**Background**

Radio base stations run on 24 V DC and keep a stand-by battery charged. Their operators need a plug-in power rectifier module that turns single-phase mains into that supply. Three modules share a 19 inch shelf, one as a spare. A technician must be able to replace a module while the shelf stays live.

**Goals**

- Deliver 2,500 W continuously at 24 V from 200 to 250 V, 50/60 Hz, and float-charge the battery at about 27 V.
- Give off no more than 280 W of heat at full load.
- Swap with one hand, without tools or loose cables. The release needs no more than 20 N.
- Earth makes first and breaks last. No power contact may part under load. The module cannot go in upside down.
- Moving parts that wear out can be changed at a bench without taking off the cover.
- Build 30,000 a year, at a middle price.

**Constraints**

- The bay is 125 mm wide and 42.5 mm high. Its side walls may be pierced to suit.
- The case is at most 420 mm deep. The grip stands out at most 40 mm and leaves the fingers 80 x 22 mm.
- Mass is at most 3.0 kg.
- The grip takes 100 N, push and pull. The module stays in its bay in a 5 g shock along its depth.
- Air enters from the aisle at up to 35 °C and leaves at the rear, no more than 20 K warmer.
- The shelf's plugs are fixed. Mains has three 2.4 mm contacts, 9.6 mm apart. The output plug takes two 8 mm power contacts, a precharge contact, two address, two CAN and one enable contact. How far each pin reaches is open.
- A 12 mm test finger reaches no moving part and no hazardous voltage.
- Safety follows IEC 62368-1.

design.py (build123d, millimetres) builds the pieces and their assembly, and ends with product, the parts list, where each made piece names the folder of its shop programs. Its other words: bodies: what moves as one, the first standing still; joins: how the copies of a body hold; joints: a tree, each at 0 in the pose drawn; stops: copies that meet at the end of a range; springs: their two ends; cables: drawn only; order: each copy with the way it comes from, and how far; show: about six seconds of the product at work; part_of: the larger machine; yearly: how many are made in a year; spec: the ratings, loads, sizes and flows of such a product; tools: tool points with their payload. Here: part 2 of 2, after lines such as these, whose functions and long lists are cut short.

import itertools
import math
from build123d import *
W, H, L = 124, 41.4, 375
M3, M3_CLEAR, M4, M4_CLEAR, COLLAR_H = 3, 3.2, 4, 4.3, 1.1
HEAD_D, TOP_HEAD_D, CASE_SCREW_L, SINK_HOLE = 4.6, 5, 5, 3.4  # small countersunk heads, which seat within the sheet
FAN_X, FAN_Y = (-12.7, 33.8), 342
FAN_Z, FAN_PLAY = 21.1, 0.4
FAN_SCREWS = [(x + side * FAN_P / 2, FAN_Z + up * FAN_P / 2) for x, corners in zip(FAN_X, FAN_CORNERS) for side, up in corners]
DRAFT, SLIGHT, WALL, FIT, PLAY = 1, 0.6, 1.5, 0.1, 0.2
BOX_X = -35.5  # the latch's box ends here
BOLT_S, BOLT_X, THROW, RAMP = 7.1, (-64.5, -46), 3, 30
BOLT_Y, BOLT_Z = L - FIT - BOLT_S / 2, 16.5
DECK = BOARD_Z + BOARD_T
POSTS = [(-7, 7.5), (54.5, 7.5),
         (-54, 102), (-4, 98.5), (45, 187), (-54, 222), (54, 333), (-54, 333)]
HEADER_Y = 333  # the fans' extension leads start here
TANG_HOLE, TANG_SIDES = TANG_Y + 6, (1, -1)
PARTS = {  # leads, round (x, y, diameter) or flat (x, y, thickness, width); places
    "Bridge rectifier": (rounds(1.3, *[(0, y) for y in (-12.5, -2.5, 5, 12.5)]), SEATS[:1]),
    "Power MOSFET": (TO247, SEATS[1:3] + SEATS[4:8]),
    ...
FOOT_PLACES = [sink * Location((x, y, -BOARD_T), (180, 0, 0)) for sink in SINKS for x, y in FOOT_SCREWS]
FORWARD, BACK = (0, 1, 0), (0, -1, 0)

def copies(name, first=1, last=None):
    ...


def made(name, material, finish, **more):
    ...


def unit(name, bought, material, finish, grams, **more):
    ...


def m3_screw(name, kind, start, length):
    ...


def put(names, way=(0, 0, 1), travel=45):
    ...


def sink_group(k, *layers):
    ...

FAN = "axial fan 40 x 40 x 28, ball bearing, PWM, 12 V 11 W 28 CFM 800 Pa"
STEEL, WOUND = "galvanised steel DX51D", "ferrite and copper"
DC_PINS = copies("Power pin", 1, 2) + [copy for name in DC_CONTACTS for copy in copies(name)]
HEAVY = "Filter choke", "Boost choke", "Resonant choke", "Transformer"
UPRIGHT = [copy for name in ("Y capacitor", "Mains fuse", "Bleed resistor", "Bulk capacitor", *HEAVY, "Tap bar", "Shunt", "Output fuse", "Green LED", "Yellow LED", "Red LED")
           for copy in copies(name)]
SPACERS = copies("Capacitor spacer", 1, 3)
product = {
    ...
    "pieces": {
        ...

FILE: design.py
        **made("Signal pin", "brass C260", "gold"),
        **made("Enable pin", "brass C260", "gold"),
        **made("Power pin", "copper", "silver"),
        **made("Bus bar", "copper", "tin"),
        **made("Tap bar", "copper", "tin"),
        **made("Cathode bar", "copper", "tin"),  # the rectifiers' tabs lie on it; it spreads their heat over the whole pad
        **made("Heat sink", "aluminium 6063-T6", "aluminium"),

        **made("Thermal pad", "silicone", "grey rubber"),  # ceramic-filled on glass cloth
        **made("Main board", "FR4", "green"),
        **m3_screw("Case screw", "small-head countersunk screw M3 x 5, head 4.6", (HEAD_D - M3) / 2, CASE_SCREW_L),
        **m3_screw("Top screw", "small-head countersunk screw M3 x 5, head 5", (TOP_HEAD_D - M3) / 2, CASE_SCREW_L),
        **m3_screw("Sink screw", "wafer-head screw M3 x 6, head 6 x 0.8", 0, 6),
        "Standoff": {"bought": "STANDOFF M3x4"},
        "Board screw": {"bought": "ISO7045 M3x6"},
        "Device screw": {"bought": "ISO7045 M3x12"},
        "Bar screw": {"bought": "ISO7045 M4x8"},
        "Handle screw": {"bought": "ISO7045 M4x10"},  # set with thread-locker
        "Fan screw": {"bought": "TAPPING 3.9x13"},  # with these out, a fan lifts through its window
        **unit("Spring washer", "conical spring washer M3, DIN 6796, 3.2 x 7 x 0.6", "spring steel", "zinc steel", 0.15),
        **unit("Bar washer", "conical spring washer M4, DIN 6796, 4.3 x 9 x 1", "spring steel", "zinc steel", 0.4),
        **unit("Bridge rectifier", "bridge rectifier 35 A 800 V, single-in-line, loss 20 W", "epoxy and copper", "black plastic", 7),
        **unit("Power MOSFET", "silicon MOSFET 600 V 65 mOhm, gate 20 V either way, TO-247, loss 9 W", "epoxy and copper", "black plastic", 6),
        **unit("Boost diode", "dual SiC diode 650 V 20 A TO-247, loss 10 W", "epoxy and copper", "black plastic", 6),
        **unit("Output rectifier", "dual Schottky diode 100 V 60 A TO-247, loss 17 W", "epoxy and copper", "black plastic", 6),
        **unit("Limit thermistor", "PTC limit sensor 110 C, 100 Ohm cold, in an M3 ring lug", "epoxy and copper", "black plastic", 1),
        **unit("Thermistor", "NTC thermistor 10 kOhm in an M3 ring lug", "epoxy and copper", "black plastic", 1),
        **unit("Y capacitor", "Y1 disc capacitor 4.7 nF 400 V", "ceramic", "#1f5fa8 plastic", 2),
        **unit("Mains fuse", "ceramic fuse 5 x 20 with leads, 20 A 250 V", "ceramic", "white plastic", 2),
        **unit("Bleed resistor", "metal-film resistor 220 kOhm 2 W 500 V", "ceramic", "red plastic", 0.5),
        **unit("Filter choke", "common-mode choke 2 x 2 mH 16 A", WOUND, "copper", 40),
        **unit("Boost choke", "powder-core choke 180 uH 16 A", WOUND, "copper", 70),
        **unit("Bulk capacitor", "electrolytic capacitor 270 uF 450 V 105 C, snap-in 30 x 30, short terminals 4 mm", "aluminium", "#23272e plastic", 32),
        **unit("Resonant choke", "resonant choke 15 uH 10 A, PQ26", WOUND, "dark grey plastic", 50),
        **unit("Transformer", "ferrite transformer 30 : 2 + 2 turns, PQ40, copper-plate secondary, 100 uH, 120 kHz, 104 A, 3 kV, loss 18 W", WOUND, "dark grey plastic", 230),
        **unit("Shunt", "four-wire shunt 0.2 mOhm 150 A with solder blades", "manganin and copper", "copper", 7),
        **unit("Output fuse", "fuse 150 A 32 V DC with solder blades", "ceramic and copper", "white plastic", 6),
        **unit("Green LED", "LED 3 mm green in a right-angle holder", "epoxy", "green plastic", 0.3),
        **unit("Yellow LED", "LED 3 mm yellow in a right-angle holder", "epoxy", "yellow plastic", 0.3),
        **unit("Red LED", "LED 3 mm red in a right-angle holder", "epoxy", "red plastic", 0.3),
        **unit("Fan frame", FAN, "pbt, glass-filled", "black plastic", 32),
        **unit("Fan rotor", FAN, "pbt, glass-filled, on a steel ring magnet", "black plastic", 21),
    },
    "bodies": {"case": ["Base-1"], "latch": ["Latch-1"], "rotor 1": ["Fan rotor-1"], "rotor 2": ["Fan rotor-2"]},
    "joins": [
        *[[post, "Base-1", "press"] for post in copies("Standoff", 1, len(POSTS))],  # clinched by a hexagon head
        *[[f"{name}-1", "Cover-1", "glue"] for name in ("Top liner", "Rating label", "Sticker", "Warning label")],
        ["Air baffle-1", "Top liner-1", "glue"],
        *[[copy, "Main board-1", "solder"] for name in PARTS for copy in copies(name)],
        *[[copy, "Main board-1", "glue"] for name in HEAVY for copy in copies(name)],
        *[[spacer, other, "glue"] for spacer, can in zip(SPACERS, copies("Bulk capacitor")) for other in (can, "Main board-1")],
        *[[f"{name} housing-1", "Main board-1", "stake"] for name in ("AC", "DC")],
        *[["AC housing-1", pin, "overmould"] for pin in copies("Mains pin")],
        *[["DC housing-1", pin, "overmould"] for pin in DC_PINS]],
    "joints": [
        {"name": "latch", "type": "slide", "on": "case", "moves": "latch", "at": [BOLT_X[1], BOLT_Y, BOLT_Z], "axis": [1, 0, 0], "range": [0, THROW]},
        *[{"name": f"fan {k}", "type": "hinge", "on": "case", "moves": f"rotor {k}", "at": [x, FAN_Y, FAN_Z], "axis": [0, 1, 0]} for k, x in enumerate(FAN_X, 1)]],
    "stops": [{"joint": "latch", "at": at, "between": ["Latch-1", "Face plate-1"]} for at in (0, THROW)],
    "springs": [{"copy": "Latch spring-1", "from": ["case", [BOX_X, BOLT_Y, BOLT_Z]], "to": ["latch", [BOLT_X[1], BOLT_Y, BOLT_Z]]}],
    # Each fan's leads, drawn straight to its header; the folded 60 mm extension and its four-way plug aren't drawn
    "cables": [{"d": 1.2, "finish": f"{colour} plastic", "through": [["case", [x + 2.54 * k, FAN_Y, FAN_Z], list(BACK)],
                                                                  ["case", [x + 2.54 * k, HEADER_Y, DECK + 4], [0, 0, -1]]]}
               for x in FAN_X for k, colour in enumerate(("black", "red", "yellow", "blue"))],
    "order": [
        {"put": ["Base-1"]}, put(copies("Standoff", 1, len(POSTS)), (0, 0, -1), 10), put(["Bottom liner-1"]),
        sink_group(1, ["Bridge rectifier-1", *copies("Power MOSFET", 1, 2), "Boost diode-1"], ["Limit thermistor-1"]),
        sink_group(2, copies("Power MOSFET", 3, 6), ["Limit thermistor-2"]),
        sink_group(3, ["Cathode bar-1"], copies("Output rectifier"), ["Thermistor-1"]),
        {"group": "AC connector", "steps": [{"put": copies("Mains pin")}, put(["AC housing-1"], BACK)]},
        {"group": "DC connector", "steps": [{"put": DC_PINS}, put(["DC housing-1"], BACK), *[
            put([f"{name}-{k}"], (side, 0, 0), 15) for k, side in enumerate(TANG_SIDES, 1) for name in ("Bus bar", "Bar washer", "Bar screw")]]},
        {"group": "board", "steps": [
            {"put": ["Main board-1"]}, put(SPACERS), put(UPRIGHT), *[put([f"@sink {k}"]) for k in (1, 2, 3)],
            put(copies("Sink screw", 1, len(FOOT_PLACES)), (0, 0, -1), 10), put(["@AC connector"]), put(["@DC connector"]), put(["Shield-1"])]},
        put(["@board"]), put(copies("Spring washer", 1, len(POSTS))), put(copies("Board screw", 1, len(POSTS))),
        {"group": "front", "steps": [
            {"put": ["Face plate-1"]}, put(["Handle-1"], FORWARD, 10), put(copies("Handle screw", 1, 2), BACK, 30),
            put(["Latch-1"], BACK, 40), put(["Latch spring-1"], BACK, 30), put(["Front panel-1"], BACK, 30),
            *[put([f"Fan frame-{k}", f"Fan rotor-{k}"]) for k in (1, 2)], put(copies("Fan screw", 1, len(FAN_SCREWS)), FORWARD, 15)]},
        put(["@front"], FORWARD),
        {"group": "lid", "steps": [{"put": ["Cover-1"]}, put(["Top liner-1"], (0, 0, -1)), put(["Air baffle-1"], (0, 0, -1))]},
        put(["@lid"]), put(copies("Top screw", 1, 2), travel=10),
        put(copies("Case screw", 1, 5), (-1, 0, 0), 10), put(copies("Case screw", 6, 10), (1, 0, 0), 10),
        put(["Rating label-1", "Sticker-1", "Warning label-1"], travel=10)],
    "show": [{"move": {"latch": THROW}, "seconds": 1}, {"move": {"latch": 0}, "seconds": 0.7},
             {"light": True, "seconds": 0.5}, {"move": {"fan 1": 2880, "fan 2": 2880}, "seconds": 4, "steady": True}],
    "spec": {
        "size": [W, None, H], "grams": 2700, "volts": 230, "watts": 2500,  # the output; it draws 2750 W
        "mates": [["Fan frame-1", "fan 40"]],
        "swap": {"pull": [0, 1, 0], "grip": "Handle-1", "release": "latch", "tools": False},
        "air": {"in": [0, 1, 0], "watts": 250, "rise": 20},
        "amps": {**dict.fromkeys(copies("Bus bar") + copies("Power pin", 1, 2), 104.2), **dict.fromkeys(copies("Mains pin", 1, 2), 16),
                 **dict.fromkeys(["Tap bar-1", "Cathode bar-1"], 116)},  # with the ripple
        "live": dict.fromkeys(copies("Mains pin", 1, 2), 230),
        "work": [{"drive": "latch", "by": "finger", "out": "latch", "travel": THROW}],
        "loads": [{"on": "Latch-1", "newtons": 135, "way": [0, -1, 0], "at": [(BOLT_X[0] - W / 2) / 2, L - FIT, BOLT_Z]},  # the bay's wall, in a shock of 5 g
                  {"on": "Handle-1", "newtons": 100, "way": [0, -1, 0]}, {"on": "Handle-1", "newtons": 100, "way": [0, 1, 0]}]},
}
